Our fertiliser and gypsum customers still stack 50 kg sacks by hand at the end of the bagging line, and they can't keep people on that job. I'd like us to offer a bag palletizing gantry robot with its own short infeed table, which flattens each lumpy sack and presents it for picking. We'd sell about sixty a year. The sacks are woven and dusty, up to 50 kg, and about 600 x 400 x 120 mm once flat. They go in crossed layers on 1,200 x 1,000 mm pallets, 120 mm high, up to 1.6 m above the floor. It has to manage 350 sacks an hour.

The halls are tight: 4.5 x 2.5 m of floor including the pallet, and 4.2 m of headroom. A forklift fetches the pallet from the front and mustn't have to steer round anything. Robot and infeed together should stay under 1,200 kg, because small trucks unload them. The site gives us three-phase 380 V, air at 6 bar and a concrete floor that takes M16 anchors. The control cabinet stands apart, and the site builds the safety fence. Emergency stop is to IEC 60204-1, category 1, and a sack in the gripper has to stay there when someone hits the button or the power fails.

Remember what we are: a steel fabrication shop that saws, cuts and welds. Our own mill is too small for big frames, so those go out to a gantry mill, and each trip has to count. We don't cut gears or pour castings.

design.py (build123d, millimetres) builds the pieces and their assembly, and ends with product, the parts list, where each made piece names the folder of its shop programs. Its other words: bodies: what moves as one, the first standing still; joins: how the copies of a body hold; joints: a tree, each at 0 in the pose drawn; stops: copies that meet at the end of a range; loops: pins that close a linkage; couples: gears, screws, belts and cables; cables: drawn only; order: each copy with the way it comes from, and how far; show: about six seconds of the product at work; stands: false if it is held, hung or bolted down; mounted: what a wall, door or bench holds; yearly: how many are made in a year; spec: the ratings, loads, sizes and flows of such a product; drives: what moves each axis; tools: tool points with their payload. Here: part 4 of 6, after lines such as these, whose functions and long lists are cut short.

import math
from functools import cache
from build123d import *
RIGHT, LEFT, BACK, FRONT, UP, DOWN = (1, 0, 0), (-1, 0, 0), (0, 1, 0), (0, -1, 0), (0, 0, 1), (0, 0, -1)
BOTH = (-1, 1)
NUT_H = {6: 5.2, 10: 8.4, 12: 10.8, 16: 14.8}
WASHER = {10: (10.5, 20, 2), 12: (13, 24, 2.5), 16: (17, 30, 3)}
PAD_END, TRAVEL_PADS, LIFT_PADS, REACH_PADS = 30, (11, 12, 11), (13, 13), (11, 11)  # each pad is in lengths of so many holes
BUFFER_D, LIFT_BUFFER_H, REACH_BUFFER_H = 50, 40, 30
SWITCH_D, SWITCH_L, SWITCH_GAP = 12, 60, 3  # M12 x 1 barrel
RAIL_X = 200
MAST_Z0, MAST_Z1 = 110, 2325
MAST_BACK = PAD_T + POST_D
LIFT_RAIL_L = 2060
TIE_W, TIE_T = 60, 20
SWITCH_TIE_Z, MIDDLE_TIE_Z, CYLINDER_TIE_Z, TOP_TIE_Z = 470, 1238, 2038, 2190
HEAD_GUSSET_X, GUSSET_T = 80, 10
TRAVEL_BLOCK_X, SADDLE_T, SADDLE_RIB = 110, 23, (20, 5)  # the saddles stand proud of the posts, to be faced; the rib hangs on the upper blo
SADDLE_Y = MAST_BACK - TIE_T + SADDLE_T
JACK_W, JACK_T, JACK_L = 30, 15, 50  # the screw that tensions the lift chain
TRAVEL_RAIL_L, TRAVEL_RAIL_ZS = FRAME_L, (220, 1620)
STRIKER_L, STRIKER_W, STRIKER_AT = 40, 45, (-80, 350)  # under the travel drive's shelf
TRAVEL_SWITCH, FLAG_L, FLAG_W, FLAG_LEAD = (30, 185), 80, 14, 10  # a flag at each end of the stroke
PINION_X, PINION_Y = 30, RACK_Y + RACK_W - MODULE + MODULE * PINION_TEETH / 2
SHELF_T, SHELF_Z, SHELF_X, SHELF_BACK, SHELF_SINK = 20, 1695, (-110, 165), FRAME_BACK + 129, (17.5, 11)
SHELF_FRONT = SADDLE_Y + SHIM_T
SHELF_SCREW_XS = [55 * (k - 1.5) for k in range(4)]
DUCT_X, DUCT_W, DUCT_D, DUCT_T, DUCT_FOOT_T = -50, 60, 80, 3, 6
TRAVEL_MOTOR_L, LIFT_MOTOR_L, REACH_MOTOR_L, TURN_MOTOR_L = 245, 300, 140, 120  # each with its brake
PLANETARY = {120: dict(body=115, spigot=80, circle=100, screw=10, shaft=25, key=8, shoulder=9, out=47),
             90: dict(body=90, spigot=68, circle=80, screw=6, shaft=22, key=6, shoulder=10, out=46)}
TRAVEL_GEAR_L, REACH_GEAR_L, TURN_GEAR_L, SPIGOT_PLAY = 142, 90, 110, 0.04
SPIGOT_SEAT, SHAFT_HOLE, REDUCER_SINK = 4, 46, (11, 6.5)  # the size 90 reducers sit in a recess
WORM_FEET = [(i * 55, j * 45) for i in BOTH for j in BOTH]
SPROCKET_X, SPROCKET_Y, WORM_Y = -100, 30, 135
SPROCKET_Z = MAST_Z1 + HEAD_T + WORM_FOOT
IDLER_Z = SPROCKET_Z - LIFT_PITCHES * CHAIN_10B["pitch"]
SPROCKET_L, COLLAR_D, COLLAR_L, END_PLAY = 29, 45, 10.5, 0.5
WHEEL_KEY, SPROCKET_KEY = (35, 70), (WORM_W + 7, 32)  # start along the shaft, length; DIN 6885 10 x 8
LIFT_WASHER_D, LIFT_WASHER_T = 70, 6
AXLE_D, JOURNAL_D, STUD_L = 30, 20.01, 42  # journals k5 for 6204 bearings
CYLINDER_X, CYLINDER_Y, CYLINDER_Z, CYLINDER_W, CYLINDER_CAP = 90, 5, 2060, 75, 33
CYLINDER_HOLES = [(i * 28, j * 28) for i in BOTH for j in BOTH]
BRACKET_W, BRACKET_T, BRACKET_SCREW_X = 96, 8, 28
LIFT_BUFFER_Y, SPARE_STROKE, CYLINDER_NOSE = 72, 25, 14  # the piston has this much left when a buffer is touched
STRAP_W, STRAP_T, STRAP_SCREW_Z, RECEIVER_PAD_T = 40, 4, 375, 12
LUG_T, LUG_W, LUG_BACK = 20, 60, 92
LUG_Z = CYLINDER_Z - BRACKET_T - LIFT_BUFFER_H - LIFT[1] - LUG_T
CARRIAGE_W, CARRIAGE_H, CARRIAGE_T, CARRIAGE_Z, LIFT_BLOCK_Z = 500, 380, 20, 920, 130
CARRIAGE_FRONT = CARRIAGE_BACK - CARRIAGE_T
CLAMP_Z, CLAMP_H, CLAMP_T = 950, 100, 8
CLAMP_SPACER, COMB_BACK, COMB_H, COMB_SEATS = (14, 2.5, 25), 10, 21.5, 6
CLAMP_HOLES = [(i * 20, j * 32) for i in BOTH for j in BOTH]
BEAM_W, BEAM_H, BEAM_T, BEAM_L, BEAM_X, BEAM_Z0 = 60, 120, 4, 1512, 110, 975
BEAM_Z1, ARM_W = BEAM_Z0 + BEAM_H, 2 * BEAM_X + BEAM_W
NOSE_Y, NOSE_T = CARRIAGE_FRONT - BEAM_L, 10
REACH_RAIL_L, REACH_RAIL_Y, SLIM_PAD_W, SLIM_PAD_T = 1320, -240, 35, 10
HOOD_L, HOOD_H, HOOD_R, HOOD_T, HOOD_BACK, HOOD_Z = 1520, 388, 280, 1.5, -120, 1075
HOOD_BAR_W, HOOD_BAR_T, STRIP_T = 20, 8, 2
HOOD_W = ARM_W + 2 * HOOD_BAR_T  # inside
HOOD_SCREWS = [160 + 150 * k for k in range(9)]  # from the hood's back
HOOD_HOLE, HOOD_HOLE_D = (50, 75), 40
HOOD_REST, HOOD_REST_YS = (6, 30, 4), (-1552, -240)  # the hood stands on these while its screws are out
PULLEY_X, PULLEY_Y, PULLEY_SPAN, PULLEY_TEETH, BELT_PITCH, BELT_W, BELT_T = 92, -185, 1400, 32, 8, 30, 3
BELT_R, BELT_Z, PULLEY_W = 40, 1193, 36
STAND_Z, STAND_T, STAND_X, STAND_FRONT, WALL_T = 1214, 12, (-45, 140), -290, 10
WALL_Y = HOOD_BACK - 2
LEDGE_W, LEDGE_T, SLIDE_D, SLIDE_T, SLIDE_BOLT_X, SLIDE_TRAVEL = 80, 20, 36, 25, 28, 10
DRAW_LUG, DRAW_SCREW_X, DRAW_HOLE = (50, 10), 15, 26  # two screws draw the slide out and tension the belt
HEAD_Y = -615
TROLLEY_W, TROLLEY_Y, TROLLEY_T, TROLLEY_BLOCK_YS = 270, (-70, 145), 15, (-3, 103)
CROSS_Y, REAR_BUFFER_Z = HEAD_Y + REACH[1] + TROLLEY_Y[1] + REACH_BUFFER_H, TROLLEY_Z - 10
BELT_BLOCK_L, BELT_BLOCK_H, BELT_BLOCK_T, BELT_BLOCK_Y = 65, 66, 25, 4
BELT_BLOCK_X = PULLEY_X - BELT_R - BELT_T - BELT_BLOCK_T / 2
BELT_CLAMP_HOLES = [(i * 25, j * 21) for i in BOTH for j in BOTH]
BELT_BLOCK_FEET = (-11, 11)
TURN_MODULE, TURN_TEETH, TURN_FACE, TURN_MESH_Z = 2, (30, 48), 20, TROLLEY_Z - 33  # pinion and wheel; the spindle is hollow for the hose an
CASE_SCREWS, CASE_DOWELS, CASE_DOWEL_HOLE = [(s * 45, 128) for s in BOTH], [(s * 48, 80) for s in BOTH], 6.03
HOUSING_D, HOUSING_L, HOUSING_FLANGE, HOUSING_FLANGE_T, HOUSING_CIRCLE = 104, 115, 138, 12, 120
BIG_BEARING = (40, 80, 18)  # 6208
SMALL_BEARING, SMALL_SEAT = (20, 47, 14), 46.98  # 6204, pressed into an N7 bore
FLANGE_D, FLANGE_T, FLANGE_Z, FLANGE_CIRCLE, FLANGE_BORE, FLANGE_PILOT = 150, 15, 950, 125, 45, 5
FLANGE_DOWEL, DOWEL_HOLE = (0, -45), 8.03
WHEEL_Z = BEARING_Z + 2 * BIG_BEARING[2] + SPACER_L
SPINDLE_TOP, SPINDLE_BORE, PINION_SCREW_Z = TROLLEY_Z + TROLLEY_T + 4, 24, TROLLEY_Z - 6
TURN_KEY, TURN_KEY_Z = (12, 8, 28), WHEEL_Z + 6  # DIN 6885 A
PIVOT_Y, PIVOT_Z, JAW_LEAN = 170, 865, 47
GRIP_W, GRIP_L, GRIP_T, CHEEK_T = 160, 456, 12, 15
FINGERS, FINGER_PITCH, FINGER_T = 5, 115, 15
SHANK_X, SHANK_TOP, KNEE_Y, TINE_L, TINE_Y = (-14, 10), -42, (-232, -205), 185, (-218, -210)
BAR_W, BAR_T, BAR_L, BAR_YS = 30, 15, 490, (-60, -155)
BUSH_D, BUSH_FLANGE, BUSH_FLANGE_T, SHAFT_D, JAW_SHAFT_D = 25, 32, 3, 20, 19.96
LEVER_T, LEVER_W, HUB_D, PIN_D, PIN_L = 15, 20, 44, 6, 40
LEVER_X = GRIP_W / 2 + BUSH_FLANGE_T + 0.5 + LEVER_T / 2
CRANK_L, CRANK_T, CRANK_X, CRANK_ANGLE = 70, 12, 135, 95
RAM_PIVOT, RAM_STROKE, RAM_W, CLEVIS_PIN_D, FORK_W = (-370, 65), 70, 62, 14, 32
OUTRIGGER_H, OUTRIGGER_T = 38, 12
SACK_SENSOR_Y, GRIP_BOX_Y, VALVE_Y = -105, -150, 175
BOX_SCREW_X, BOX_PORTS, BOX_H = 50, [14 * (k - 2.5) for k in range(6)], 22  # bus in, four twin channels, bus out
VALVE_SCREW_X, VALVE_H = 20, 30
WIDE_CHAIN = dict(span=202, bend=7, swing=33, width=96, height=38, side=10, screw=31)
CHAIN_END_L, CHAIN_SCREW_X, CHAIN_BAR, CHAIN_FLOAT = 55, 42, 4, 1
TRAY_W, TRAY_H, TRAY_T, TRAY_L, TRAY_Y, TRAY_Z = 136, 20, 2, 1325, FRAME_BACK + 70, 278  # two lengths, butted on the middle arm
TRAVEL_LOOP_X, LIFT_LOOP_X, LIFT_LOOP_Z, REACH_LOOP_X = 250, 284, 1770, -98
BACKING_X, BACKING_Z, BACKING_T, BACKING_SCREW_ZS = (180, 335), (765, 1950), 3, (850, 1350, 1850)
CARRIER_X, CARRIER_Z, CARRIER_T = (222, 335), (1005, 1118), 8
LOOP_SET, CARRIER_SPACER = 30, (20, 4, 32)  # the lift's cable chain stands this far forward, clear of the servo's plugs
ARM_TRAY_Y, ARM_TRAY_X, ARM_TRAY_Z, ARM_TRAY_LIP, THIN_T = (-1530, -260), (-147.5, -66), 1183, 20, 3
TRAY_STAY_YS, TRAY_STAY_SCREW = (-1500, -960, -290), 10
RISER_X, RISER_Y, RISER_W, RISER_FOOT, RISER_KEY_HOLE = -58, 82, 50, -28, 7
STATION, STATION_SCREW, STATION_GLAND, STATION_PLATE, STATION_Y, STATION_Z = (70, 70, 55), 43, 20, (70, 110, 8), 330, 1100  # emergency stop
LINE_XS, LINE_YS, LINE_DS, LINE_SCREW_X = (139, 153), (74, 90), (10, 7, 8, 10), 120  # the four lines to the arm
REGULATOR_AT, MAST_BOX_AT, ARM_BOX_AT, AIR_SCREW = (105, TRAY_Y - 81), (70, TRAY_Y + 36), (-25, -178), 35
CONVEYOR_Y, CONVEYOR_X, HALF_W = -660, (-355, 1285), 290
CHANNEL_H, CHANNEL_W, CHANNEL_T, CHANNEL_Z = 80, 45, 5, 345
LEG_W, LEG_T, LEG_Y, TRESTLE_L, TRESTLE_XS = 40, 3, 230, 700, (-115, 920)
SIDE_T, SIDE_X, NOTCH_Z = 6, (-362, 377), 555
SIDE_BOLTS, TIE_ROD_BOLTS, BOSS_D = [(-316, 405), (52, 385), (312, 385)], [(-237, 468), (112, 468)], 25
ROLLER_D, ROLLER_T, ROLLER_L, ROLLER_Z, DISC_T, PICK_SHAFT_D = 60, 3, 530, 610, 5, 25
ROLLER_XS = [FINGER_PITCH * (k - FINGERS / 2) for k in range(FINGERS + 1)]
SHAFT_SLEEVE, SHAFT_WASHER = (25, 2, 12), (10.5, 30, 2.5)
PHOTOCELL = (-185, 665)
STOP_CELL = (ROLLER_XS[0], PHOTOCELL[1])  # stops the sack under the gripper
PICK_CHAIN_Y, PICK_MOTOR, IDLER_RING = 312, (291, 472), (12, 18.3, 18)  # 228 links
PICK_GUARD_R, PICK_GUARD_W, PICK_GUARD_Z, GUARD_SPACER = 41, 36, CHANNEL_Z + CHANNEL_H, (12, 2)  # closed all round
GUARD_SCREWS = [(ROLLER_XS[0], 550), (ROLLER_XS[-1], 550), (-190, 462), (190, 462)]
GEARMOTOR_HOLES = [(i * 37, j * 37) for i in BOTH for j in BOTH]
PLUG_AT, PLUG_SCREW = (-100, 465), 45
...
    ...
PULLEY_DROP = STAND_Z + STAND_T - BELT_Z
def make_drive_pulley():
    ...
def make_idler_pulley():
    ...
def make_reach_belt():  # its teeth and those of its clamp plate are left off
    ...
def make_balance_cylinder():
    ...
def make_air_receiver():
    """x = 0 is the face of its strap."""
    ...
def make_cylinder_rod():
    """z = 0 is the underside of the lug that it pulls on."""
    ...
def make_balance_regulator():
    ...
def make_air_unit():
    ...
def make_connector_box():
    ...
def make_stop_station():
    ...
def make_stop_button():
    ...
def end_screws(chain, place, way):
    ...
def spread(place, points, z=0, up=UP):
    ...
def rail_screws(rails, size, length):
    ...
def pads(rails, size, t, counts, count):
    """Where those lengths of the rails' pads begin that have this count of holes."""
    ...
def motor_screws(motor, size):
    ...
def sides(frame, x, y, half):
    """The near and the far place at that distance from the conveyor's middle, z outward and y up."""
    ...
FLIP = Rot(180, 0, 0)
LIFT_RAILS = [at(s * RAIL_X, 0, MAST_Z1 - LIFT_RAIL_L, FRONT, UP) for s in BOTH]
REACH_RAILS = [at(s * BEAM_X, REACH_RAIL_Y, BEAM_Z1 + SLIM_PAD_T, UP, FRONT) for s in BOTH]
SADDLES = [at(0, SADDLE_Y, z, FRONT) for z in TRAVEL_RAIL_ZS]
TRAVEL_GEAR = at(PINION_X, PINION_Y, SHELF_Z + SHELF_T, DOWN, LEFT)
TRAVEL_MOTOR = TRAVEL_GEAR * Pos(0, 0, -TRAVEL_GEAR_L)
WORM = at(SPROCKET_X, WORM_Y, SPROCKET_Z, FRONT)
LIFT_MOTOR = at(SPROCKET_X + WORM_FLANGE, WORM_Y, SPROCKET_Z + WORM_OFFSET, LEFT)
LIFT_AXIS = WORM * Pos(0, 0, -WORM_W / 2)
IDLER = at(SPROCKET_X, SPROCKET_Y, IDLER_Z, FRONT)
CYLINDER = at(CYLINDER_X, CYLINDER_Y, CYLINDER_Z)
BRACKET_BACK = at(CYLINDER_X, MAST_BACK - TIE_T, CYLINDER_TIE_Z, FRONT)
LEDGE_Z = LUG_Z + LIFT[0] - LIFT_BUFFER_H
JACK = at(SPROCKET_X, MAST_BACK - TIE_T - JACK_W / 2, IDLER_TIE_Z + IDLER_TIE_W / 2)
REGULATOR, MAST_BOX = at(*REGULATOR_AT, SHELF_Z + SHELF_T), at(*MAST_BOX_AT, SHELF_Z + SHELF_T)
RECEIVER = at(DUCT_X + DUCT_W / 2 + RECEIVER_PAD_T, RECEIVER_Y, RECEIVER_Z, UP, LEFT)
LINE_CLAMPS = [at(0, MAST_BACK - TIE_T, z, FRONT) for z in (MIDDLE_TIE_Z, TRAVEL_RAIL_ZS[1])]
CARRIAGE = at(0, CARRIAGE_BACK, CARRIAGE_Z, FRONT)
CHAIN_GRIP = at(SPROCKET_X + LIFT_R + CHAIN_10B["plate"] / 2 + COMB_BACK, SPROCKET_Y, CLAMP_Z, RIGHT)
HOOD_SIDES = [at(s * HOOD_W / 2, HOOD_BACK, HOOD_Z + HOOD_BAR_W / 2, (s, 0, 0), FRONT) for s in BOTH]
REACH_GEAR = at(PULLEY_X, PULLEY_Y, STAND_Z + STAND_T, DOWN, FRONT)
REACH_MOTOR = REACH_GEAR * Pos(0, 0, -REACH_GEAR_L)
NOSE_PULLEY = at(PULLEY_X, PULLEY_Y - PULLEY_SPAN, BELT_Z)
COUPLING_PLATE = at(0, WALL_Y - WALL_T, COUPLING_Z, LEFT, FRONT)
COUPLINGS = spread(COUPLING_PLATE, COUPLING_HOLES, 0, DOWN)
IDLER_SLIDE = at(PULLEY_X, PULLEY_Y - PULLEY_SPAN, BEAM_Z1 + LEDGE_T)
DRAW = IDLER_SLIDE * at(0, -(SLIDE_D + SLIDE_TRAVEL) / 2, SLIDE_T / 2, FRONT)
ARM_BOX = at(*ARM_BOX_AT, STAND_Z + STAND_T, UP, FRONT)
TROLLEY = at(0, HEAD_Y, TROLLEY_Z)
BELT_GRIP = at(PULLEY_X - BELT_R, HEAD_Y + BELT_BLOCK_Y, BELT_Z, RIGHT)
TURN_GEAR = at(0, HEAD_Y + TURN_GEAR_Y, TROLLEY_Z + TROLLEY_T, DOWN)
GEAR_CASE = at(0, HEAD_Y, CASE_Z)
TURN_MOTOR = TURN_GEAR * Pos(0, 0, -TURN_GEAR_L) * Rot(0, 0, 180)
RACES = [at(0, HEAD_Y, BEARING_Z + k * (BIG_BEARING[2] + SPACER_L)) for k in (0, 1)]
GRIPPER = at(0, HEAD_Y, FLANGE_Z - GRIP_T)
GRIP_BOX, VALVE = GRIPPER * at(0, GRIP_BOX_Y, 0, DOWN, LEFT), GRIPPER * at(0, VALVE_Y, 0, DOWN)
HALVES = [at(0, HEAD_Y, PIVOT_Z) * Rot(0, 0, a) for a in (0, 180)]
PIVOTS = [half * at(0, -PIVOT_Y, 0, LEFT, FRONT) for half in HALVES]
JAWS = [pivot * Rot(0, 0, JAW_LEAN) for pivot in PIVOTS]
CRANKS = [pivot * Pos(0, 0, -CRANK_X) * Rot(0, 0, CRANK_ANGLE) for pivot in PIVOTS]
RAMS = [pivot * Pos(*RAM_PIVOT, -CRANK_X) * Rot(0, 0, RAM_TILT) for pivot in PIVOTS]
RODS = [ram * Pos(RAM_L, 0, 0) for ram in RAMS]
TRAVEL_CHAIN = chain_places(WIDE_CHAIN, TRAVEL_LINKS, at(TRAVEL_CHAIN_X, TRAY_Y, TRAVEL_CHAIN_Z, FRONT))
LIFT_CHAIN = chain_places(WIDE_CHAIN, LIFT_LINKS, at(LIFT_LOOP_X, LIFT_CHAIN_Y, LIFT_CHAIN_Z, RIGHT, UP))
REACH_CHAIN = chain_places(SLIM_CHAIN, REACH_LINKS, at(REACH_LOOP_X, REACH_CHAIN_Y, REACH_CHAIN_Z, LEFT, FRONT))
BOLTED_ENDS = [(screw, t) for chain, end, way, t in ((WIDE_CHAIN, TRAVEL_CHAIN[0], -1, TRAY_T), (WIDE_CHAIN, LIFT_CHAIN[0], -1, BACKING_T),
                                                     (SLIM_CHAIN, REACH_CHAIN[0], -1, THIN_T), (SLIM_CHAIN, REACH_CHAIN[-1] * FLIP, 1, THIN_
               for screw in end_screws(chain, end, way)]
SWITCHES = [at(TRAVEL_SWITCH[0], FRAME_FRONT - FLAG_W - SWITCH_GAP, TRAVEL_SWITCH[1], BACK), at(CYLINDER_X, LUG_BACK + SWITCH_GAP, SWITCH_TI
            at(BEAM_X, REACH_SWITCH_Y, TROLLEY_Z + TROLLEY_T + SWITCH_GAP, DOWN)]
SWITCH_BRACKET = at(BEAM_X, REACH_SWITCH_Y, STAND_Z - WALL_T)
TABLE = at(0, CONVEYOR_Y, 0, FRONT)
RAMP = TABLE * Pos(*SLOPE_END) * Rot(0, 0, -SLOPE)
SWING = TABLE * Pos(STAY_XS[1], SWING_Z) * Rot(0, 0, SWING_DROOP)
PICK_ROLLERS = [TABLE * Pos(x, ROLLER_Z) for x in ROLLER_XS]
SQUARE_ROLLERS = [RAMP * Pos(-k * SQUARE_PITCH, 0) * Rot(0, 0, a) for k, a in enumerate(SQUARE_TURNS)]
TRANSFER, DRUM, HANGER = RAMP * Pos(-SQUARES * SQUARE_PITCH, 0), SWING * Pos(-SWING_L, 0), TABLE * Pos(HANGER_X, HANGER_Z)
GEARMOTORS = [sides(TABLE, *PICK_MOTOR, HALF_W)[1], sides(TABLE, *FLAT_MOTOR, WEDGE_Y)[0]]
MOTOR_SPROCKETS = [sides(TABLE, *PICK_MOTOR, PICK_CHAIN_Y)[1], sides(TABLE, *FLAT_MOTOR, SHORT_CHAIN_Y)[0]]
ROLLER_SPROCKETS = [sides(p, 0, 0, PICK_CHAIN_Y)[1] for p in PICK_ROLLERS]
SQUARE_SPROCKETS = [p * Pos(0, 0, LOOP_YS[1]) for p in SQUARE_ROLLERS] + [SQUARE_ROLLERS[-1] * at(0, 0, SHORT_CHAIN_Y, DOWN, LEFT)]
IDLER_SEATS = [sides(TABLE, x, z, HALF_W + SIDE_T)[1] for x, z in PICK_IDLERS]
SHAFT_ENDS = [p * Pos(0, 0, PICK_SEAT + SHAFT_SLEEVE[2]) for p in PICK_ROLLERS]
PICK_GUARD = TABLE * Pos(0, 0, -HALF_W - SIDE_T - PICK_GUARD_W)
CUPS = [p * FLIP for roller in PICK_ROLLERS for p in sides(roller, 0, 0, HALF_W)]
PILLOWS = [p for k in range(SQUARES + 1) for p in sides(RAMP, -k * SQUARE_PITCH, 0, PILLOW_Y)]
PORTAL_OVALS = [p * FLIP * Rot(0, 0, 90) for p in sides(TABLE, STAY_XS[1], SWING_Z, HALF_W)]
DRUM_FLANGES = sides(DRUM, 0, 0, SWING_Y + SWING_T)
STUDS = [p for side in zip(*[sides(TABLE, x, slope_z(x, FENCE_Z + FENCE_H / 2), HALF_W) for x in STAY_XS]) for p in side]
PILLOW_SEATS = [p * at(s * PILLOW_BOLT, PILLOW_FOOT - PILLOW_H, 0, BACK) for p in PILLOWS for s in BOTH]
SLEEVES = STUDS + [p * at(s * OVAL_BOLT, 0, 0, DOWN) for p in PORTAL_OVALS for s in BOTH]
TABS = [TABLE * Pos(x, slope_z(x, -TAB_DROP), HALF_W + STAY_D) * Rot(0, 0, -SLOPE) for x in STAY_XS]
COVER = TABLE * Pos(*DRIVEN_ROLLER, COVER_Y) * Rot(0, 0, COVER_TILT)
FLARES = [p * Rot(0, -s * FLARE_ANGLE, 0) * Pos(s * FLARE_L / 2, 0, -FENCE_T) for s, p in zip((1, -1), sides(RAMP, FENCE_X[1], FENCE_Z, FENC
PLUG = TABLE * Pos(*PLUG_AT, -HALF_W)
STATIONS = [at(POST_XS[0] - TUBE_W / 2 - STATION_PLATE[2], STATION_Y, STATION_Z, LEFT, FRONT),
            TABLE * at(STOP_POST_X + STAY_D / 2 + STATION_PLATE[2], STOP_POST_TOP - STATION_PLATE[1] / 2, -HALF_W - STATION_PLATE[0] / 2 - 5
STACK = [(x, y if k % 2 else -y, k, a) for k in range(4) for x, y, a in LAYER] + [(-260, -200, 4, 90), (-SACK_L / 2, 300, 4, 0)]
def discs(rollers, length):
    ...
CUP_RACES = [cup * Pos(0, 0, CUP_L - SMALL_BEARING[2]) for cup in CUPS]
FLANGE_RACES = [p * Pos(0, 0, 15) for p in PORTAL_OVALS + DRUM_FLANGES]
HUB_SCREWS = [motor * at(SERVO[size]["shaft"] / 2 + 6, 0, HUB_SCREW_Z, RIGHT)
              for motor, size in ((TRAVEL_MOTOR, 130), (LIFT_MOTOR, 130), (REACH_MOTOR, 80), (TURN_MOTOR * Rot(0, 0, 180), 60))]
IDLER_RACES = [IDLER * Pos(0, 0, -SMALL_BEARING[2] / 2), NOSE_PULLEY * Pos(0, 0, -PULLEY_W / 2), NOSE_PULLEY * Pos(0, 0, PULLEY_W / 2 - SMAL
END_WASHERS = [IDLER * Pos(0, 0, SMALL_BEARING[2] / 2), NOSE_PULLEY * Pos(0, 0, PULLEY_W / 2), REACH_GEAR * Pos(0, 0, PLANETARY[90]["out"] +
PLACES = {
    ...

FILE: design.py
    "Saddle screw": [p for saddle in SADDLES for p in spread(saddle, TRAVEL_BOLTS, SADDLE_T)],
    "Travel shelf": [at(PINION_X, PINION_Y, SHELF_Z)],
    "Striker": [at(*STRIKER_AT, SHELF_Z, DOWN)],
    "Cable duct": [at(DUCT_X, TRAY_Y, DUCT_FOOT_Z + DUCT_FOOT_T, RIGHT, UP)],
    "Duct foot": [at(DUCT_X, TRAY_Y, DUCT_FOOT_Z)],
    "Receiver pad": [RECEIVER * at(0, 0, s * STRAP_SCREW_Z, RIGHT, FRONT) for s in BOTH],
    "Air receiver": [RECEIVER],
    "Receiver bolt": [RECEIVER * at(-STRAP_T, 0, s * STRAP_SCREW_Z, LEFT) for s in BOTH],
    "Cable clamp": LINE_CLAMPS,
    "Cable clamp screw": [p * Pos(LINE_SCREW_X, 0, 4) for p in LINE_CLAMPS],
    "Shelf screw": [at(x, MAST_BACK - TIE_T, SHELF_Z + SHELF_T / 2, FRONT) for x in SHELF_SCREW_XS],
    "Mesh shim": [at(0, SHELF_FRONT, SHELF_Z + SHELF_T / 2, FRONT)],
    "Travel reducer": [TRAVEL_GEAR],
    "Travel reducer screw": spread(TRAVEL_GEAR, circle_of(PLANETARY[120]["circle"]), SHELF_T - SHELF_SINK[1]),
    "Travel motor": [TRAVEL_MOTOR],
    "Travel motor screw": motor_screws(TRAVEL_MOTOR, 130),
    "Balance regulator": [REGULATOR],
    "Regulator screw": spread(REGULATOR, [(s * AIR_SCREW, 0) for s in BOTH], 3),
    "Lift rail": LIFT_RAILS,
    "Lift rail screw": rail_screws(LIFT_RAILS, 30, LIFT_RAIL_L),
    "Lift reducer": [WORM],
    "Lift reducer bolt": [at(SPROCKET_X + x, WORM_Y + y, MAST_Z1, DOWN) for x, y in WORM_FEET],
    "Lift motor": [LIFT_MOTOR],
    "Lift motor screw": motor_screws(LIFT_MOTOR, 130),
    "Lift axle": [at(SPROCKET_X, MAST_BACK - TIE_T, IDLER_Z, FRONT)],
    "Axle washer": [at(SPROCKET_X, MAST_BACK, IDLER_Z, BACK)],
    "Axle nut": [at(SPROCKET_X, MAST_BACK + WASHER[16][2], IDLER_Z, BACK)],
    "Jack screw": [at(SPROCKET_X, JACK.position.Y, IDLER_Z + AXLE_D / 2 + JACK_L)],
    "Jack nut": [JACK],
    "Lift chain": [at(SPROCKET_X, SPROCKET_Y, SPROCKET_Z, FRONT)],
    "Bracket shelf": [CYLINDER * Pos(0, 0, -BRACKET_T)],
    "Bracket back": [BRACKET_BACK],
    "Bracket cheek": [at(CYLINDER_X + s * (BRACKET_W - BRACKET_T) / 2 - BRACKET_T / 2, MAST_BACK - TIE_T - BRACKET_T, CYLINDER_Z - BRACKET_T, RIGHT) for s in BOTH],
    "Bracket screw": spread(BRACKET_BACK, [(s * BRACKET_SCREW_X, 0) for s in BOTH], BRACKET_T),
    "Balance cylinder": [CYLINDER],
    "Cylinder screw": spread(CYLINDER, CYLINDER_HOLES, -BRACKET_T, DOWN),
    "Lift buffer": [at(CYLINDER_X, LIFT_BUFFER_Y, LEDGE_Z), at(CYLINDER_X, LIFT_BUFFER_Y, CYLINDER_Z - BRACKET_T, DOWN)],
    "Chain backing": [at(RAIL_X, MAST_BACK, BACKING_Z[0])],
    "Backing screw": [at(RAIL_X, MAST_BACK + BACKING_T, z, BACK) for z in BACKING_SCREW_ZS],
    # Travel and lift drive trains
    "Travel output": [TRAVEL_GEAR],
    "Pinion": [TRAVEL_GEAR],
    "Pinion washer": [TRAVEL_GEAR * Pos(0, 0, PLANETARY[120]["out"] + END_PLAY)],
    "Pinion bolt": [TRAVEL_GEAR * Pos(0, 0, PLANETARY[120]["out"] + END_PLAY + 4)],
    "Travel sun": [TRAVEL_GEAR],
    "Travel rotor": [TRAVEL_MOTOR],
    "Worm wheel": [WORM],
    "Lift shaft": [LIFT_AXIS],
    "Wheel key": [LIFT_AXIS * Pos(0, 0, WHEEL_KEY[0])],
    "Sprocket key": [LIFT_AXIS * Pos(0, 0, SPROCKET_KEY[0])],
    "Lift sprocket": [at(SPROCKET_X, SPROCKET_Y, SPROCKET_Z, FRONT)],
    "Lift washer": [LIFT_AXIS * FLIP, LIFT_AXIS * Pos(0, 0, LIFT_SHAFT_L)],
    "Lift shaft screw": [LIFT_AXIS * at(0, 0, -LIFT_WASHER_T, DOWN), LIFT_AXIS * Pos(0, 0, LIFT_SHAFT_L + LIFT_WASHER_T)],
    "Worm": [LIFT_MOTOR],
    "Lift rotor": [LIFT_MOTOR],
    "Idler sprocket": [IDLER],
    "Idler inner ring": IDLER_RACES,
    "Idler outer ring": IDLER_RACES,
    "End washer": END_WASHERS,
    "End bolt": [p * Pos(0, 0, 2) for p in END_WASHERS],
    # Carriage, arm and hood
    "Carriage plate": [CARRIAGE],
    "Rod lug": [at(CYLINDER_X, CYLINDER_Y, LUG_Z)],
    "Chain lug": [CHAIN_GRIP],
    "Chain comb": [CHAIN_GRIP * at(-CLAMP_T / 2, 0, 0, RIGHT, FRONT)],
    "Arm beam": [at(s * BEAM_X, CARRIAGE_FRONT, BEAM_Z0 + BEAM_H / 2, UP, FRONT) for s in BOTH],
    "Nose plate": [at(0, NOSE_Y, BEAM_Z0 + BEAM_H / 2, FRONT)],
    "Arm gusset": [at(s * (ARM_W / 2 - BEAM_T - GUSSET_T / 2) - GUSSET_T / 2, CARRIAGE_FRONT, BEAM_Z0, RIGHT) for s in BOTH],
    "Reach pad": pads(REACH_RAILS, 25, SLIM_PAD_T, REACH_PADS, REACH_PADS[0]),
    "Hood bar": [side * Pos(0, 0, -HOOD_BAR_T) for side in HOOD_SIDES],
    "Stand wall": [at(0, WALL_Y, BEAM_Z1, FRONT)],
    "Cross plate": [at(0, CROSS_Y + WALL_T, BEAM_Z1, FRONT)],
    "Switch bracket": [SWITCH_BRACKET],
    "Coupling plate": [COUPLING_PLATE],
    "Reach shelf": [at(PULLEY_X, PULLEY_Y, STAND_Z)],
    "Idler ledge": [at(PULLEY_X, PULLEY_Y - PULLEY_SPAN, BEAM_Z1)],
    "Draw lug": [DRAW],
    "Idler slide": [IDLER_SLIDE],
    "Slide washer": spread(IDLER_SLIDE, [(s * SLIDE_BOLT_X, 0) for s in BOTH], SLIDE_T),
    "Slide bolt": spread(IDLER_SLIDE, [(s * SLIDE_BOLT_X, 0) for s in BOTH], SLIDE_T + WASHER[10][2]),
    "Draw screw": spread(DRAW, [(s * DRAW_SCREW_X, 0) for s in BOTH], DRAW_LUG[1]),
    "Tray stay": [at(TRAY_STAY_X, y, BEAM_Z1) for y in TRAY_STAY_YS],
    "Arm tray": [at(ARM_TRAY_X[0], ARM_TRAY_Y[0], ARM_TRAY_Z)],
    "Arm tray screw": [at(x, y, ARM_TRAY_Z) for x, y in ARM_TRAY_BOLTS],
    "Lift block": [at(i * RAIL_X, 0, CARRIAGE_Z + j * LIFT_BLOCK_Z, FRONT, UP) for i in BOTH for j in BOTH],
    "Carriage screw": spread(CARRIAGE, [p for p in CARRIAGE_BOLTS if p not in CARRIER_BOLTS], CARRIAGE_T),
    "Carrier spacer": spread(CARRIAGE, CARRIER_BOLTS, CARRIAGE_T + CARRIER_SPACER[2] / 2),
    "Chain carrier": [at(LIFT_LOOP_X, CARRIAGE_FRONT - CARRIER_SPACER[2], CARRIER_SCREW_Z, FRONT)],
    "Carrier screw": spread(CARRIAGE, CARRIER_BOLTS, CARRIAGE_T + CARRIER_SPACER[2] + CARRIER_T),
    "Clamp spacer": spread(CHAIN_GRIP, CLAMP_HOLES, -CLAMP_SPACER[2] / 2),
    "Chain clamp": [CHAIN_GRIP * Pos(0, 0, -CLAMP_SPACER[2] - CLAMP_T)],
    "Chain clamp screw": spread(CHAIN_GRIP, CLAMP_HOLES, -CLAMP_SPACER[2] - CLAMP_T, DOWN),
    "Cylinder rod": [at(CYLINDER_X, CYLINDER_Y, LUG_Z)],
    "Rod nut": [at(CYLINDER_X, CYLINDER_Y, LUG_Z + LUG_T), at(CYLINDER_X, CYLINDER_Y, LUG_Z, DOWN)],
    "Reach rail": REACH_RAILS,
    "Reach rail screw": rail_screws(REACH_RAILS, 25, REACH_RAIL_L),
    "Reach buffer": [at(0, NOSE_Y, BEAM_Z0 + BEAM_H / 2, BACK), at(0, CROSS_Y, REAR_BUFFER_Z, FRONT)],
    "Reach reducer": [REACH_GEAR],
    "Reach reducer screw": spread(REACH_GEAR, circle_of(PLANETARY[90]["circle"]), STAND_T - REDUCER_SINK[1]),
    "Reach motor": [REACH_MOTOR],
    "Reach motor screw": motor_screws(REACH_MOTOR, 80),
    "Reach output": [REACH_GEAR],
    "Drive pulley": [REACH_GEAR * Pos(0, 0, PULLEY_DROP)],
    "Reach sun": [REACH_GEAR],
    "Reach rotor": [REACH_MOTOR],
    "Reach axle": [IDLER_SLIDE * Pos(0, 0, SLIDE_T)],
    "Idler pulley": [NOSE_PULLEY],
    "Reach belt": [at(PULLEY_X, PULLEY_Y - PULLEY_SPAN / 2, BELT_Z, UP, BACK)],
    "Hood right": [at(HOOD_W / 2, HOOD_BACK, HOOD_Z, RIGHT)],
    "Hood left": [at(-HOOD_W / 2 - HOOD_T, HOOD_BACK, HOOD_Z, RIGHT)],
    "Hood top": [at(0, HOOD_BACK, HOOD_Z + HOOD_H, UP, BACK)],
    "Hood back": [at(0, HOOD_BACK, BEAM_Z1 + 2, FRONT)],
    "Hood rest": [at(s * (HOOD_W - HOOD_REST[0]) / 2, y, HOOD_Z + HOOD_BAR_W) for s in BOTH for y in HOOD_REST_YS],
    "Hood strip": [side * Pos(0, 0, HOOD_T) for side in HOOD_SIDES],
    "Hood screw": [side * Pos(s, 0, HOOD_T + STRIP_T) for side in HOOD_SIDES for s in HOOD_SCREWS],
    "Lead coupling": COUPLINGS[::3],
    "Signal coupling": COUPLINGS[1:2],
    "Hose union": COUPLINGS[2:3],
    "Grommet": [at(HOOD_W / 2, HOOD_BACK - HOOD_HOLE[0], HOOD_Z + HOOD_HOLE[1], RIGHT)],
    # Trolley and turn unit
    "Trolley plate": [TROLLEY],
    "Reach block": [at(s * BEAM_X, HEAD_Y + y, BEAM_Z1 + SLIM_PAD_T, UP, FRONT) for s in BOTH for y in TROLLEY_BLOCK_YS],
    "Trolley screw": spread(TROLLEY, TROLLEY_BOLTS, TROLLEY_T),
    "Belt block": [BELT_GRIP * Pos(0, 0, -BELT_T - BELT_BLOCK_T)],
    "Belt block screw": spread(TROLLEY, [(BELT_BLOCK_X, BELT_BLOCK_Y + y) for y in BELT_BLOCK_FEET], TROLLEY_T + BELT_BLOCK_H),
    "Belt clamp": [BELT_GRIP],
    "Belt clamp screw": spread(BELT_GRIP, BELT_CLAMP_HOLES, CLAMP_T),
    "Chain riser": [TROLLEY * Pos(RISER_X, RISER_Y, TROLLEY_T)],
    "Riser screw": spread(TROLLEY, RISER_BOLTS, TROLLEY_T + THIN_T),
    "Turn reducer": [TURN_GEAR],
    "Turn reducer screw": spread(TURN_GEAR, circle_of(PLANETARY[90]["circle"]), TROLLEY_T - REDUCER_SINK[1]),
    "Turn motor": [TURN_MOTOR],
    "Turn motor screw": motor_screws(TURN_MOTOR, 60),

    "Gear case": [GEAR_CASE],
    "Case dowel": spread(TROLLEY, CASE_DOWELS, -12),
    "Case screw": spread(GEAR_CASE, CASE_SCREWS, 0, DOWN),
    "Turn housing": [GEAR_CASE * Pos(0, 0, -HOUSING_L)],
    "Housing screw": spread(GEAR_CASE, circle_of(HOUSING_CIRCLE), -HOUSING_FLANGE_T, DOWN),
    "Spindle outer ring": RACES,
    "Outer spacer": [RACES[0] * Pos(0, 0, BIG_BEARING[2])],
    "Circlip": [RACES[1] * Pos(0, 0, BIG_BEARING[2])],
    "Lip seal": [GEAR_CASE * Pos(0, 0, -HOUSING_L)],
    "Turn sun": [TURN_GEAR],
    "Turn rotor": [TURN_MOTOR * Rot(0, 0, 180)],
    "Turn output": [TURN_GEAR],
    "Turn pinion": [TURN_GEAR],
    "Turn spindle": [at(0, HEAD_Y, FLANGE_Z)],
    "Tool flange": [at(0, HEAD_Y, FLANGE_Z)],
    "Spindle inner ring": RACES,
    "Inner spacer": [RACES[0] * Pos(0, 0, BIG_BEARING[2])],
    "Turn key": [at(0, HEAD_Y, TURN_KEY_Z)],
    "Turn wheel": [at(0, HEAD_Y, WHEEL_Z)],
    "Lock nut": [at(0, HEAD_Y, TURN_MESH_Z + TURN_FACE)],
    "Spindle bush": [at(0, HEAD_Y, SPINDLE_TOP), at(0, HEAD_Y, FLANGE_Z - FLANGE_PILOT, DOWN)],
    # Gripper
    "Gripper plate": [GRIPPER],
    "Gripper cheek": [half * at(GRIP_W / 2 - CHEEK_T, 0, 0, RIGHT) for half in HALVES],
    "Outrigger": [half * at(0, GRIP_L / 2 + OUTRIGGER_T, FLANGE_Z - PIVOT_Z, FRONT) for half in HALVES],
    "Ram lug": [pivot * Pos(*RAM_PIVOT, -CRANK_X - CRANK_T / 2) for pivot in PIVOTS],
    "Flange screw": spread(GRIPPER, FLANGE_BOLTS, 0, DOWN),
    "Flange dowel": [GRIPPER * Pos(*FLANGE_DOWEL, 2)],
    "Jaw bush": [p for pivot in PIVOTS for p in sides(pivot, 0, 0, GRIP_W / 2)],
    "Jaw valve": [VALVE],
    "Valve screw": spread(VALVE, [(s * VALVE_SCREW_X, 0) for s in BOTH], VALVE_H),
    "Jaw shaft": JAWS,
    "Jaw lever": [jaw * Pos(0, 0, s * LEVER_X - LEVER_T / 2) for jaw in JAWS for s in BOTH],
    "Jaw crank": [crank * Pos(0, 0, -CRANK_T / 2) for crank in CRANKS],
    "Lever pin": [jaw * at(0, -PIN_L / 2, s * LEVER_X, BACK) for jaw in JAWS for s in BOTH],
    "Crank pin": [crank * at(0, -PIN_L / 2, 0, BACK) for crank in CRANKS],
    "Jaw bar": [jaw * at(SHANK_X[1], y, 0, RIGHT, UP) for jaw in JAWS for y in BAR_YS],
    "Finger": [jaw * Pos(0, 0, x - FINGER_T / 2) for jaw in JAWS for x in FINGER_XS],
    "Finger screw": [jaw * at(SHANK_X[1] + BAR_T, y, x, RIGHT) for jaw in JAWS for y in BAR_YS for x in FINGER_XS],
    "Lever screw": [jaw * at(SHANK_X[1] + BAR_T + LEVER_W, y, s * LEVER_X, RIGHT) for jaw in JAWS for y in BAR_YS for s in BOTH],
    "Ram": RAMS,
    "Ram rod": RODS,
    "Clevis pin": RAMS + RODS,
    "Pin clip": [p * Pos(0, 0, FORK_W / 2 + 0.1) for p in RAMS + RODS],
    "Hub screw": HUB_SCREWS + [TURN_GEAR * at(-PLANETARY[90]["shaft"] / 2 - 6, 0, PINION_SCREW, LEFT)],
    # Sensors
    "Home switch": SWITCHES,
    "Sack sensor": [GRIPPER * at(0, SACK_SENSOR_Y, GRIP_T - SWITCH_L + 4, DOWN)],
    "Photocell": [TABLE * at(*PHOTOCELL, HALF_W - 8, DOWN), TABLE * at(*STOP_CELL, 8 - HALF_W)],
    "Switch nut": [at(TRAVEL_SWITCH[0], SADDLE_Y, TRAVEL_SWITCH[1], BACK),
        at(CYLINDER_X, MAST_BACK - TIE_T, SWITCH_TIE_Z, FRONT), SWITCH_BRACKET * Pos(0, 0, WALL_T), GRIPPER * at(0, SACK_SENSOR_Y, 0, DOWN),
        sides(TABLE, *PHOTOCELL, HALF_W + SIDE_T)[0], sides(TABLE, *STOP_CELL, HALF_W + SIDE_T)[1]],
    "Sensor box": [MAST_BOX, ARM_BOX, GRIP_BOX],
    "Box screw": [p for box in (MAST_BOX, ARM_BOX, GRIP_BOX) for p in spread(box, [(s * BOX_SCREW_X, 0) for s in BOTH], 6)],
    # Cable chains
    "Travel link": TRAVEL_CHAIN[:-1],
    "Travel fixed end": TRAVEL_CHAIN[:1],
    "Travel moving end": TRAVEL_CHAIN[-1:],
    "Lift link": LIFT_CHAIN[:-1],
    "Lift fixed end": LIFT_CHAIN[:1],
    "Lift moving end": [LIFT_CHAIN[-1] * FLIP],
    "Reach link": REACH_CHAIN[:-1],
    "Reach fixed end": REACH_CHAIN[:1],
    "Reach moving end": [REACH_CHAIN[-1] * FLIP],
    "Tray end screw": [screw for screw, _ in BOLTED_ENDS],
    "Tray end nut": [screw * at(0, 0, -CHAIN_BAR - CHAIN_FLOAT - t, DOWN) for screw, t in BOLTED_ENDS],
    "Chain end screw": end_screws(WIDE_CHAIN, TRAVEL_CHAIN[-1], 1) + end_screws(WIDE_CHAIN, LIFT_CHAIN[-1] * FLIP, 1),
    # Conveyor frame
    "Side channel": [sides(TABLE, x, CHANNEL_Z + CHANNEL_H / 2, HALF_W - CHANNEL_W)[k] for k, x in enumerate(CONVEYOR_X)],
    "End channel": [at(x, CONVEYOR_Y - HALF_W + CHANNEL_W, CHANNEL_Z + CHANNEL_H / 2, way, BACK) for x, way in zip(CONVEYOR_X, (RIGHT, LEFT))],
    "Trestle bar": [at(x, CONVEYOR_Y - TRESTLE_L / 2, CHANNEL_Z - LEG_W / 2, UP, BACK) for x in TRESTLE_XS],
    "Leg": [at(x, CONVEYOR_Y + s * LEG_Y, 0, FRONT, UP) for x in TRESTLE_XS for s in BOTH],
    "Plate boss": [sides(TABLE, x, z, HALF_W - CHANNEL_W + CHANNEL_T)[k] for k in (0, 1) for x, z in SIDE_BOLTS],
    "Wedge plate": [TABLE * Pos(WEDGE_X[0], CHANNEL_Z + CHANNEL_H, z) for z in (WEDGE_Y, -WEDGE_Y - SIDE_T)],
    "Slope rail": [RAMP * at(SLOPE_RAIL_X[0], -PILLOW_H - SLOPE_RAIL_T, -s * PILLOW_Y, BACK) for s in BOTH],
    "Fence post": [p * Rot(0, 0, 90) for p in sides(TABLE, STAY_XS[0], CHANNEL_Z, HALF_W + STAY_D / 2)],
    "Portal post": [p * Rot(0, 0, 90) for p in sides(TABLE, STAY_XS[1], CHANNEL_Z, HALF_W + STAY_D / 2)],
    "Stop post": [at(STOP_POST_X, CONVEYOR_Y + HALF_W + STAY_W / 2, CHANNEL_Z, RIGHT, UP)],
    "Post plate": [STATIONS[1] * Pos(0, 0, -STATION_PLATE[2])],
    "Post sleeve": [p * Pos(0, 0, STAY_D / 2) for p in SLEEVES],
    "Post boss": [p for x in STAY_XS for p in sides(TABLE, x, slope_z(x, -TAB_DROP), HALF_W)],
    "Portal bar": [at(STAY_XS[1], CONVEYOR_Y - HALF_W - STAY_D, PORTAL_TOP + STAY_D / 2, UP, BACK)],
    "Tongue": [at(HANGER_X, CONVEYOR_Y, PORTAL_TOP + STAY_D)],
    # Pick table
    "Near side plate": [TABLE * Pos(0, 0, HALF_W)],
    "Far side plate": [TABLE * Pos(0, 0, -HALF_W - SIDE_T)],
    "Bearing cup": CUPS,
    "Tie rod": [TABLE * Pos(x, z, -HALF_W) for x, z in TIE_ROD_BOLTS],
    "Side bolt": [sides(TABLE, x, z, HALF_W + SIDE_T)[k] for k in (0, 1) for x, z in SIDE_BOLTS + TIE_ROD_BOLTS],
    "Cup bearing": CUP_RACES,
    "Cup ring": CUP_RACES,
    "Pick tube": PICK_ROLLERS,
    "Pick disc": discs(PICK_ROLLERS, ROLLER_L),
    "Pick shaft": PICK_ROLLERS,
    "Shaft sleeve": [p * Pos(0, 0, -SHAFT_SLEEVE[2] / 2) for p in SHAFT_ENDS],
    "Shaft washer": SHAFT_ENDS,
    "Shaft screw": [p * Pos(0, 0, SHAFT_WASHER[2]) for p in SHAFT_ENDS],
    "Idler spacer": IDLER_SEATS,
    "Pick idler": [p * Pos(0, 0, IDLER_SPACER_L + IDLER_RING[2] / 2) for p in IDLER_SEATS],
    "Pick idler ring": [p * Pos(0, 0, IDLER_SPACER_L) for p in IDLER_SEATS],
    "Idler bolt": [p * Pos(0, 0, IDLER_SPACER_L + IDLER_RING[2]) for p in IDLER_SEATS],
    "Idler nut": [p * at(0, 0, -SIDE_T, DOWN) for p in IDLER_SEATS],
    "Pick guard": [PICK_GUARD * Pos(0, 0, -GUARD_T)],
    "Guard arch": spread(PICK_GUARD, [(x, ROLLER_Z) for x in ROLLER_XS]),
    "Guard strip": [PICK_GUARD * at(FINGER_PITCH * (k - 3), NOTCH_Z, 0, FRONT) for k in range(FINGERS + 2)],
    "Guard skirt": [PICK_GUARD],
    "Guard spacer": spread(PICK_GUARD, GUARD_SCREWS, PICK_GUARD_W / 2),
    "Guide screw": spread(PICK_GUARD, GUARD_SCREWS, -GUARD_T, DOWN),
    "Pick chain": [TABLE * Pos(0, 0, -PICK_CHAIN_Y)],
    "Gearmotor": GEARMOTORS[:1],
    "Gearmotor shaft": GEARMOTORS[:1],
    "Flattener gearmotor": GEARMOTORS[1:],
    "Flattener gearmotor shaft": GEARMOTORS[1:],
    "Gearmotor screw": [p for motor in GEARMOTORS for p in spread(motor, GEARMOTOR_HOLES, SIDE_T)],
    "Motor sprocket": MOTOR_SPROCKETS[:1],
    "Flattener sprocket": MOTOR_SPROCKETS[1:],
    "Roller sprocket": ROLLER_SPROCKETS,
    "Double sprocket": SQUARE_SPROCKETS[:-1],
    "Drive sprocket": SQUARE_SPROCKETS[-1:],
    "Square key": [p * Pos(0, 0, SQUARE_KEY_YS[0]) for p in SQUARE_ROLLERS] + [SQUARE_ROLLERS[-1] * Pos(0, 0, SQUARE_KEY_YS[1])],
    "Set screw": [p * at(0, SHAFT_D / 2 + 10, SET_SCREW_Z, BACK) for p in ROLLER_SPROCKETS + SQUARE_SPROCKETS] + [p * at(0, 17.5, SET_SCREW_Z, BACK)
        for p in MOTOR_SPROCKETS] + [p * at(-SHAFT_D / 2 - 10, 0, SET_SCREW_Z, LEFT) for p in ROLLER_SPROCKETS],
    "Conveyor plug": [PLUG],
    "Plug screw": spread(PLUG, [(s * PLUG_SCREW, 0) for s in BOTH], 5),
    # Flattener
    "Pillow block": PILLOWS,
    "Pillow ring": PILLOWS,
    "Pillow washer": PILLOW_SEATS,
    "Pillow bolt": [p * Pos(0, 0, WASHER[10][2]) for p in PILLOW_SEATS],
    "Square tube": [p * at(0, 0, -SQUARE_L / 2, RIGHT, UP) for p in SQUARE_ROLLERS],
    "Square disc": discs(SQUARE_ROLLERS, SQUARE_L),
    "Square shaft": SQUARE_ROLLERS,
    "Transfer tube": [TRANSFER],
    "Transfer disc": discs([TRANSFER], SQUARE_L),
    "Transfer shaft": [TRANSFER * Pos(0, 0, TRANSFER_SHAFT[0])],
    "Loop chain": [RAMP * Pos(-k * SQUARE_PITCH, 0, LOOP_YS[k % 2]) for k in range(SQUARES - 1)],
    "Short chain": [TABLE * Pos(0, 0, SHORT_CHAIN_Y)],
    "Guard rim": [RAMP * Pos(-GUARD_SPAN / 2, 0, HALF_W + STAY_D)],
    "Guard face": [RAMP * Pos(-GUARD_SPAN / 2, 0, HALF_W + STAY_D + GUARD_W)],
    "Cover rim": [COVER],
    "Cover face": [COVER * Pos(0, 0, COVER_W)],
    "Guard tab": TABS,
    "Guard screw": [tab * Pos(0, 0, THIN_T) for tab in TABS],
    "Side fence": sides(RAMP, sum(FENCE_X) / 2, FENCE_Z, FENCE_Y),
    "Fence flare": FLARES,
    "Fence stud": [p * Pos(0, 0, FENCE_Y + FENCE_T + FENCE_STUD_L - HALF_W) for p in STUDS],
    "Fence nut": [p * FLIP for p in STUDS] + [p * Pos(0, 0, STAY_D) for p in STUDS],
    "Oval block": PORTAL_OVALS,
    "Oval ring": FLANGE_RACES[:2],
    "Drum block": DRUM_FLANGES,
    "Drum ring": FLANGE_RACES[2:],
    "Collar screw": [p * at(0, SHAFT_D / 2 + 6, COLLAR_SCREW_Z, BACK) for p in PILLOWS + FLANGE_RACES],
    "Portal bolt": [p * at(s * OVAL_BOLT, 0, -STAY_D, DOWN) for p in PORTAL_OVALS for s in BOTH],
    "Portal nut": [p * Pos(s * OVAL_BOLT, 0, OVAL_FOOT) for p in PORTAL_OVALS for s in BOTH],
    "Swing shaft": [SWING * Pos(0, 0, SWING_SHAFT[0])],
    "Swing arm": [SWING * Pos(0, 0, z) for z in (SWING_Y, -SWING_Y - SWING_T)],
    "Swing brace": [SWING * at(BRACE_X, 0, -SWING_Y, RIGHT, UP)],
    "Hanger lug": [SWING * Pos(*EYE_AT, EYE_T / 2)],
    "Drum bolt": [p for flange in DRUM_FLANGES for p in spread(flange, SQUARE_FLANGE_BOLTS, OVAL_FOOT)],
    "Drum tube": [DRUM],
    "Drum disc": discs([DRUM], DRUM_L),
    "Drum shaft": [DRUM * Pos(0, 0, DRUM_SHAFT[0])],
    "Eye bolt": [HANGER],
    "Eye screw": [HANGER * Pos(0, 0, EYE_T / 2 + SWING_T)],
    "Eye nut": [HANGER * at(0, 0, -EYE_T / 2, DOWN)],
    "Hanger cushion": [at(HANGER_X, CONVEYOR_Y, PORTAL_TOP + STAY_D + TONGUE_T)],
    "Hanger washer": [at(HANGER_X, CONVEYOR_Y, PORTAL_TOP + STAY_D + TONGUE_T + CUSHION[2])],
    "Hanger nut": [at(HANGER_X, CONVEYOR_Y, PORTAL_TOP + STAY_D + TONGUE_T + CUSHION[2] + WASHER[12][2] + k * NUT_H[12]) for k in (0, 1)],
    "Pallet": [at(*PALLET_AT, 0)],
    "Sack": [at(PALLET_AT[0] + x, PALLET_AT[1] + y, PALLET_H + k * SACK_H) * Rot(0, 0, a) for x, y, k, a in STACK],
}

if __name__ == "__main__":
    assembly = Compound(children=[
        *[p * make_foot() for p in PLACES["Foot"]],  # Foot
        *[p * make_frame_post() for p in PLACES["Frame post"]],  # Frame post
        *[p * make_middle_stub() for p in PLACES["Middle stub"]],  # Middle stub
        *[p * make_low_beam() for p in PLACES["Low beam"]],  # Low beam
        *[p * make_middle_post() for p in PLACES["Middle post"]],  # Middle post
        *[p * make_top_beam() for p in PLACES["Top beam"]],  # Top beam
        *[p * make_travel_pad() for p in PLACES["Travel pad"]],  # Travel pad
        *[p * make_middle_pad() for p in PLACES["Middle pad"]],  # Middle pad
        *[p * make_rack_pad() for p in PLACES["Rack pad"]],  # Rack pad
        *[p * make_end_stop() for p in PLACES["End stop"]],  # End stop
        *[p * make_home_flag() for p in PLACES["Home flag"]],  # Home flag
        *[p * make_tray_arm() for p in PLACES["Tray arm"]],  # Tray arm
        *[p * make_connector_panel() for p in PLACES["Connector panel"]],  # Connector panel
        *[p * make_stop_plate() for p in PLACES["Stop plate"]],  # Stop plate
        *[p * profile_rail(30, TRAVEL_RAIL_L) for p in PLACES["Travel rail"]],  # Travel rail
        *[p * cap_screw(8, 25) for p in PLACES["Travel rail screw"]],  # Travel rail screw
        *[p * make_rack() for p in PLACES["Rack"]],  # Rack
        *[p * cap_screw(8, 30) for p in PLACES["Rack screw"]],  # Rack screw
        *[p * make_shock_absorber() for p in PLACES["Travel buffer"]],  # Travel buffer
        *[p * make_lock_ring() for p in PLACES["Lock ring"]],  # Lock ring
        *[p * make_cable_tray() for p in PLACES["Cable tray"]],  # Cable tray
        *[p * button_screw(8) for p in PLACES["Tray screw"]],  # Tray screw
        *[p * make_connector_box() for p in PLACES["Connector box"]],  # Connector box
        *[p * make_stop_station() for p in PLACES["Stop station"]],  # Stop station
        *[p * make_stop_button() for p in PLACES["Stop button"]],  # Stop button
        *[p * button_screw(10) for p in PLACES["Station screw"]],  # Station screw
        *[p * make_earth_lug() for p in PLACES["Earth lug"]],  # Earth lug
        *[p * button_screw(8) for p in PLACES["Earth screw"]],  # Earth screw
        *[p * make_air_unit() for p in PLACES["Air unit"]],  # Air unit
        *[p * button_screw(10) for p in PLACES["Panel screw"]],  # Panel screw
        *[p * make_mast_post() for p in PLACES["Mast post"]],  # Mast post
        *[p * make_lift_pad() for p in PLACES["Lift pad"]],  # Lift pad
        *[p * make_mast_tie() for p in PLACES["Mast tie"]],  # Mast tie
        *[p * make_tie_pad() for p in PLACES["Tie pad"]],  # Tie pad
        *[p * make_switch_tie() for p in PLACES["Switch tie"]],  # Switch tie
        *[p * make_cylinder_tie() for p in PLACES["Cylinder tie"]],  # Cylinder tie
        *[p * make_idler_tie() for p in PLACES["Idler tie"]],  # Idler tie
        *[p * make_lower_saddle() for p in PLACES["Lower saddle"]],  # Lower saddle
        *[p * make_upper_saddle() for p in PLACES["Upper saddle"]],  # Upper saddle
        *[p * make_jack_lug() for p in PLACES["Jack lug"]],  # Jack lug
        *[p * make_buffer_ledge() for p in PLACES["Buffer ledge"]],  # Buffer ledge
        *[p * make_head_plate() for p in PLACES["Head plate"]],  # Head plate
        *[p * make_head_gusset() for p in PLACES["Head gusset"]],  # Head gusset
        *[p * flanged_block() for p in PLACES["Travel block"]],  # Travel block
        *[p * cap_screw(10, 35) for p in PLACES["Saddle screw"]],  # Saddle screw
        *[p * make_travel_shelf() for p in PLACES["Travel shelf"]],  # Travel shelf
        *[p * make_striker() for p in PLACES["Striker"]],  # Striker
        *[p * make_cable_duct() for p in PLACES["Cable duct"]],  # Cable duct
        *[p * make_duct_foot() for p in PLACES["Duct foot"]],  # Duct foot
        *[p * make_receiver_pad() for p in PLACES["Receiver pad"]],  # Receiver pad
        *[p * make_air_receiver() for p in PLACES["Air receiver"]],  # Air receiver
        *[p * hex_bolt(8, 16) for p in PLACES["Receiver bolt"]],  # Receiver bolt
        *[p * make_cable_clamp() for p in PLACES["Cable clamp"]],  # Cable clamp
        *[p * button_screw(16) for p in PLACES["Cable clamp screw"]],  # Cable clamp screw
        *[p * cap_screw(10, 45) for p in PLACES["Shelf screw"]],  # Shelf screw
        *[p * make_mesh_shim() for p in PLACES["Mesh shim"]],  # Mesh shim
        *[p * planetary_case(120, TRAVEL_GEAR_L, 130) for p in PLACES["Travel reducer"]],  # Travel reducer
        *[p * cap_screw(10, 25) for p in PLACES["Travel reducer screw"]],  # Travel reducer screw
        *[p * servo_case(130, TRAVEL_MOTOR_L) for p in PLACES["Travel motor"]],  # Travel motor
        *[p * cap_screw(8, 25) for p in PLACES["Travel motor screw"]],  # Travel motor screw
        *[p * make_balance_regulator() for p in PLACES["Balance regulator"]],  # Balance regulator
        *[p * button_screw(12) for p in PLACES["Regulator screw"]],  # Regulator screw
        *[p * profile_rail(30, LIFT_RAIL_L) for p in PLACES["Lift rail"]],  # Lift rail
        *[p * cap_screw(8, 25) for p in PLACES["Lift rail screw"]],  # Lift rail screw
        *[p * make_worm_case() for p in PLACES["Lift reducer"]],  # Lift reducer
        *[p * hex_bolt(12, 35) for p in PLACES["Lift reducer bolt"]],  # Lift reducer bolt
        *[p * servo_case(130, LIFT_MOTOR_L) for p in PLACES["Lift motor"]],  # Lift motor
        *[p * cap_screw(8, 25) for p in PLACES["Lift motor screw"]],  # Lift motor screw
        *[p * make_lift_axle() for p in PLACES["Lift axle"]],  # Lift axle
        *[p * ring(*WASHER[16]) for p in PLACES["Axle washer"]],  # Axle washer
        *[p * nut(16) for p in PLACES["Axle nut"]],  # Axle nut
        *[p * hex_bolt(10, JACK_L) for p in PLACES["Jack screw"]],  # Jack screw
        *[p * nut(10) for p in PLACES["Jack nut"]],  # Jack nut
        *[p * make_lift_chain() for p in PLACES["Lift chain"]],  # Lift chain
        *[p * make_bracket_shelf() for p in PLACES["Bracket shelf"]],  # Bracket shelf
        *[p * make_bracket_back() for p in PLACES["Bracket back"]],  # Bracket back
        *[p * make_bracket_cheek() for p in PLACES["Bracket cheek"]],  # Bracket cheek
        *[p * cap_screw(10, 25) for p in PLACES["Bracket screw"]],  # Bracket screw
        *[p * make_balance_cylinder() for p in PLACES["Balance cylinder"]],  # Balance cylinder
        *[p * cap_screw(8, 20) for p in PLACES["Cylinder screw"]],  # Cylinder screw
        *[p * buffer(LIFT_BUFFER_H) for p in PLACES["Lift buffer"]],  # Lift buffer
        *[p * make_chain_backing() for p in PLACES["Chain backing"]],  # Chain backing
        *[p * cap_screw(5, 10) for p in PLACES["Backing screw"]],  # Backing screw
        *[p * planetary_output(120, TRAVEL_GEAR_L, 130) for p in PLACES["Travel output"]],  # Travel output
        *[p * make_pinion() for p in PLACES["Pinion"]],  # Pinion
        *[p * make_pinion_washer() for p in PLACES["Pinion washer"]],  # Pinion washer
        *[p * hex_bolt(8, 20) for p in PLACES["Pinion bolt"]],  # Pinion bolt
        *[p * planetary_input(TRAVEL_GEAR_L, 130) for p in PLACES["Travel sun"]],  # Travel sun
        *[p * servo_rotor(130, TRAVEL_MOTOR_L) for p in PLACES["Travel rotor"]],  # Travel rotor
        *[p * make_worm_wheel() for p in PLACES["Worm wheel"]],  # Worm wheel
        *[p * make_lift_shaft() for p in PLACES["Lift shaft"]],  # Lift shaft
        *[p * make_wheel_key() for p in PLACES["Wheel key"]],  # Wheel key
        *[p * make_sprocket_key() for p in PLACES["Sprocket key"]],  # Sprocket key
        *[p * make_lift_sprocket() for p in PLACES["Lift sprocket"]],  # Lift sprocket
        *[p * make_lift_washer() for p in PLACES["Lift washer"]],  # Lift washer
        *[p * cap_screw(12, 30) for p in PLACES["Lift shaft screw"]],  # Lift shaft screw
        *[p * make_worm() for p in PLACES["Worm"]],  # Worm
        *[p * servo_rotor(130, LIFT_MOTOR_L) for p in PLACES["Lift rotor"]],  # Lift rotor
        *[p * make_idler_sprocket() for p in PLACES["Idler sprocket"]],  # Idler sprocket
        *[p * inner_ring(SMALL_BEARING) for p in PLACES["Idler inner ring"]],  # Idler inner ring
        *[p * outer_ring(SMALL_BEARING) for p in PLACES["Idler outer ring"]],  # Idler outer ring
        *[p * ring(8.4, 24, 2) for p in PLACES["End washer"]],  # End washer
        *[p * hex_bolt(8, 16) for p in PLACES["End bolt"]],  # End bolt
        *[p * make_carriage_plate() for p in PLACES["Carriage plate"]],  # Carriage plate
        *[p * make_rod_lug() for p in PLACES["Rod lug"]],  # Rod lug

        *[p * make_chain_lug() for p in PLACES["Chain lug"]],  # Chain lug
        *[p * make_chain_comb() for p in PLACES["Chain comb"]],  # Chain comb
        *[p * make_arm_beam() for p in PLACES["Arm beam"]],  # Arm beam
        *[p * make_nose_plate() for p in PLACES["Nose plate"]],  # Nose plate
        *[p * make_arm_gusset() for p in PLACES["Arm gusset"]],  # Arm gusset
        *[p * make_reach_pad() for p in PLACES["Reach pad"]],  # Reach pad
        *[p * make_hood_bar() for p in PLACES["Hood bar"]],  # Hood bar
        *[p * make_stand_wall() for p in PLACES["Stand wall"]],  # Stand wall
        *[p * make_cross_plate() for p in PLACES["Cross plate"]],  # Cross plate
        *[p * make_switch_bracket() for p in PLACES["Switch bracket"]],  # Switch bracket
        *[p * make_coupling_plate() for p in PLACES["Coupling plate"]],  # Coupling plate
        *[p * make_reach_shelf() for p in PLACES["Reach shelf"]],  # Reach shelf
        *[p * make_idler_ledge() for p in PLACES["Idler ledge"]],  # Idler ledge
        *[p * make_draw_lug() for p in PLACES["Draw lug"]],  # Draw lug
        *[p * make_idler_slide() for p in PLACES["Idler slide"]],  # Idler slide
        *[p * ring(*WASHER[10]) for p in PLACES["Slide washer"]],  # Slide washer
        *[p * hex_bolt(10, 45) for p in PLACES["Slide bolt"]],  # Slide bolt
        *[p * cap_screw(6, 30) for p in PLACES["Draw screw"]],  # Draw screw
        *[p * make_tray_stay() for p in PLACES["Tray stay"]],  # Tray stay
        *[p * make_arm_tray() for p in PLACES["Arm tray"]],  # Arm tray
        *[p * button_screw(10) for p in PLACES["Arm tray screw"]],  # Arm tray screw
        *[p * flanged_block() for p in PLACES["Lift block"]],  # Lift block
        *[p * cap_screw(10, 30) for p in PLACES["Carriage screw"]],  # Carriage screw
        *[p * make_carrier_spacer() for p in PLACES["Carrier spacer"]],  # Carrier spacer
        *[p * make_chain_carrier() for p in PLACES["Chain carrier"]],  # Chain carrier
        *[p * cap_screw(10, 70) for p in PLACES["Carrier screw"]],  # Carrier screw
        *[p * make_clamp_spacer() for p in PLACES["Clamp spacer"]],  # Clamp spacer
        *[p * make_chain_clamp() for p in PLACES["Chain clamp"]],  # Chain clamp
        *[p * cap_screw(8, 50) for p in PLACES["Chain clamp screw"]],  # Chain clamp screw
        *[p * make_cylinder_rod() for p in PLACES["Cylinder rod"]],  # Cylinder rod
        *[p * nut(16, 8) for p in PLACES["Rod nut"]],  # Rod nut
        *[p * profile_rail(25, REACH_RAIL_L) for p in PLACES["Reach rail"]],  # Reach rail
        *[p * cap_screw(6, 20) for p in PLACES["Reach rail screw"]],  # Reach rail screw
        *[p * buffer(REACH_BUFFER_H) for p in PLACES["Reach buffer"]],  # Reach buffer
        *[p * planetary_case(90, REACH_GEAR_L, 80) for p in PLACES["Reach reducer"]],  # Reach reducer
        *[p * cap_screw(6, 20) for p in PLACES["Reach reducer screw"]],  # Reach reducer screw
        *[p * servo_case(80, REACH_MOTOR_L) for p in PLACES["Reach motor"]],  # Reach motor
        *[p * cap_screw(6, 20) for p in PLACES["Reach motor screw"]],  # Reach motor screw
        *[p * planetary_output(90, REACH_GEAR_L, 80) for p in PLACES["Reach output"]],  # Reach output
        *[p * make_drive_pulley() for p in PLACES["Drive pulley"]],  # Drive pulley
        *[p * planetary_input(REACH_GEAR_L, 80) for p in PLACES["Reach sun"]],  # Reach sun
        *[p * servo_rotor(80, REACH_MOTOR_L) for p in PLACES["Reach rotor"]],  # Reach rotor
        *[p * make_reach_axle() for p in PLACES["Reach axle"]],  # Reach axle
        *[p * make_idler_pulley() for p in PLACES["Idler pulley"]],  # Idler pulley
        *[p * make_reach_belt() for p in PLACES["Reach belt"]],  # Reach belt
        *[p * make_hood_right() for p in PLACES["Hood right"]],  # Hood right
        *[p * make_hood_left() for p in PLACES["Hood left"]],  # Hood left
        *[p * make_hood_top() for p in PLACES["Hood top"]],  # Hood top
        *[p * make_hood_back() for p in PLACES["Hood back"]],  # Hood back
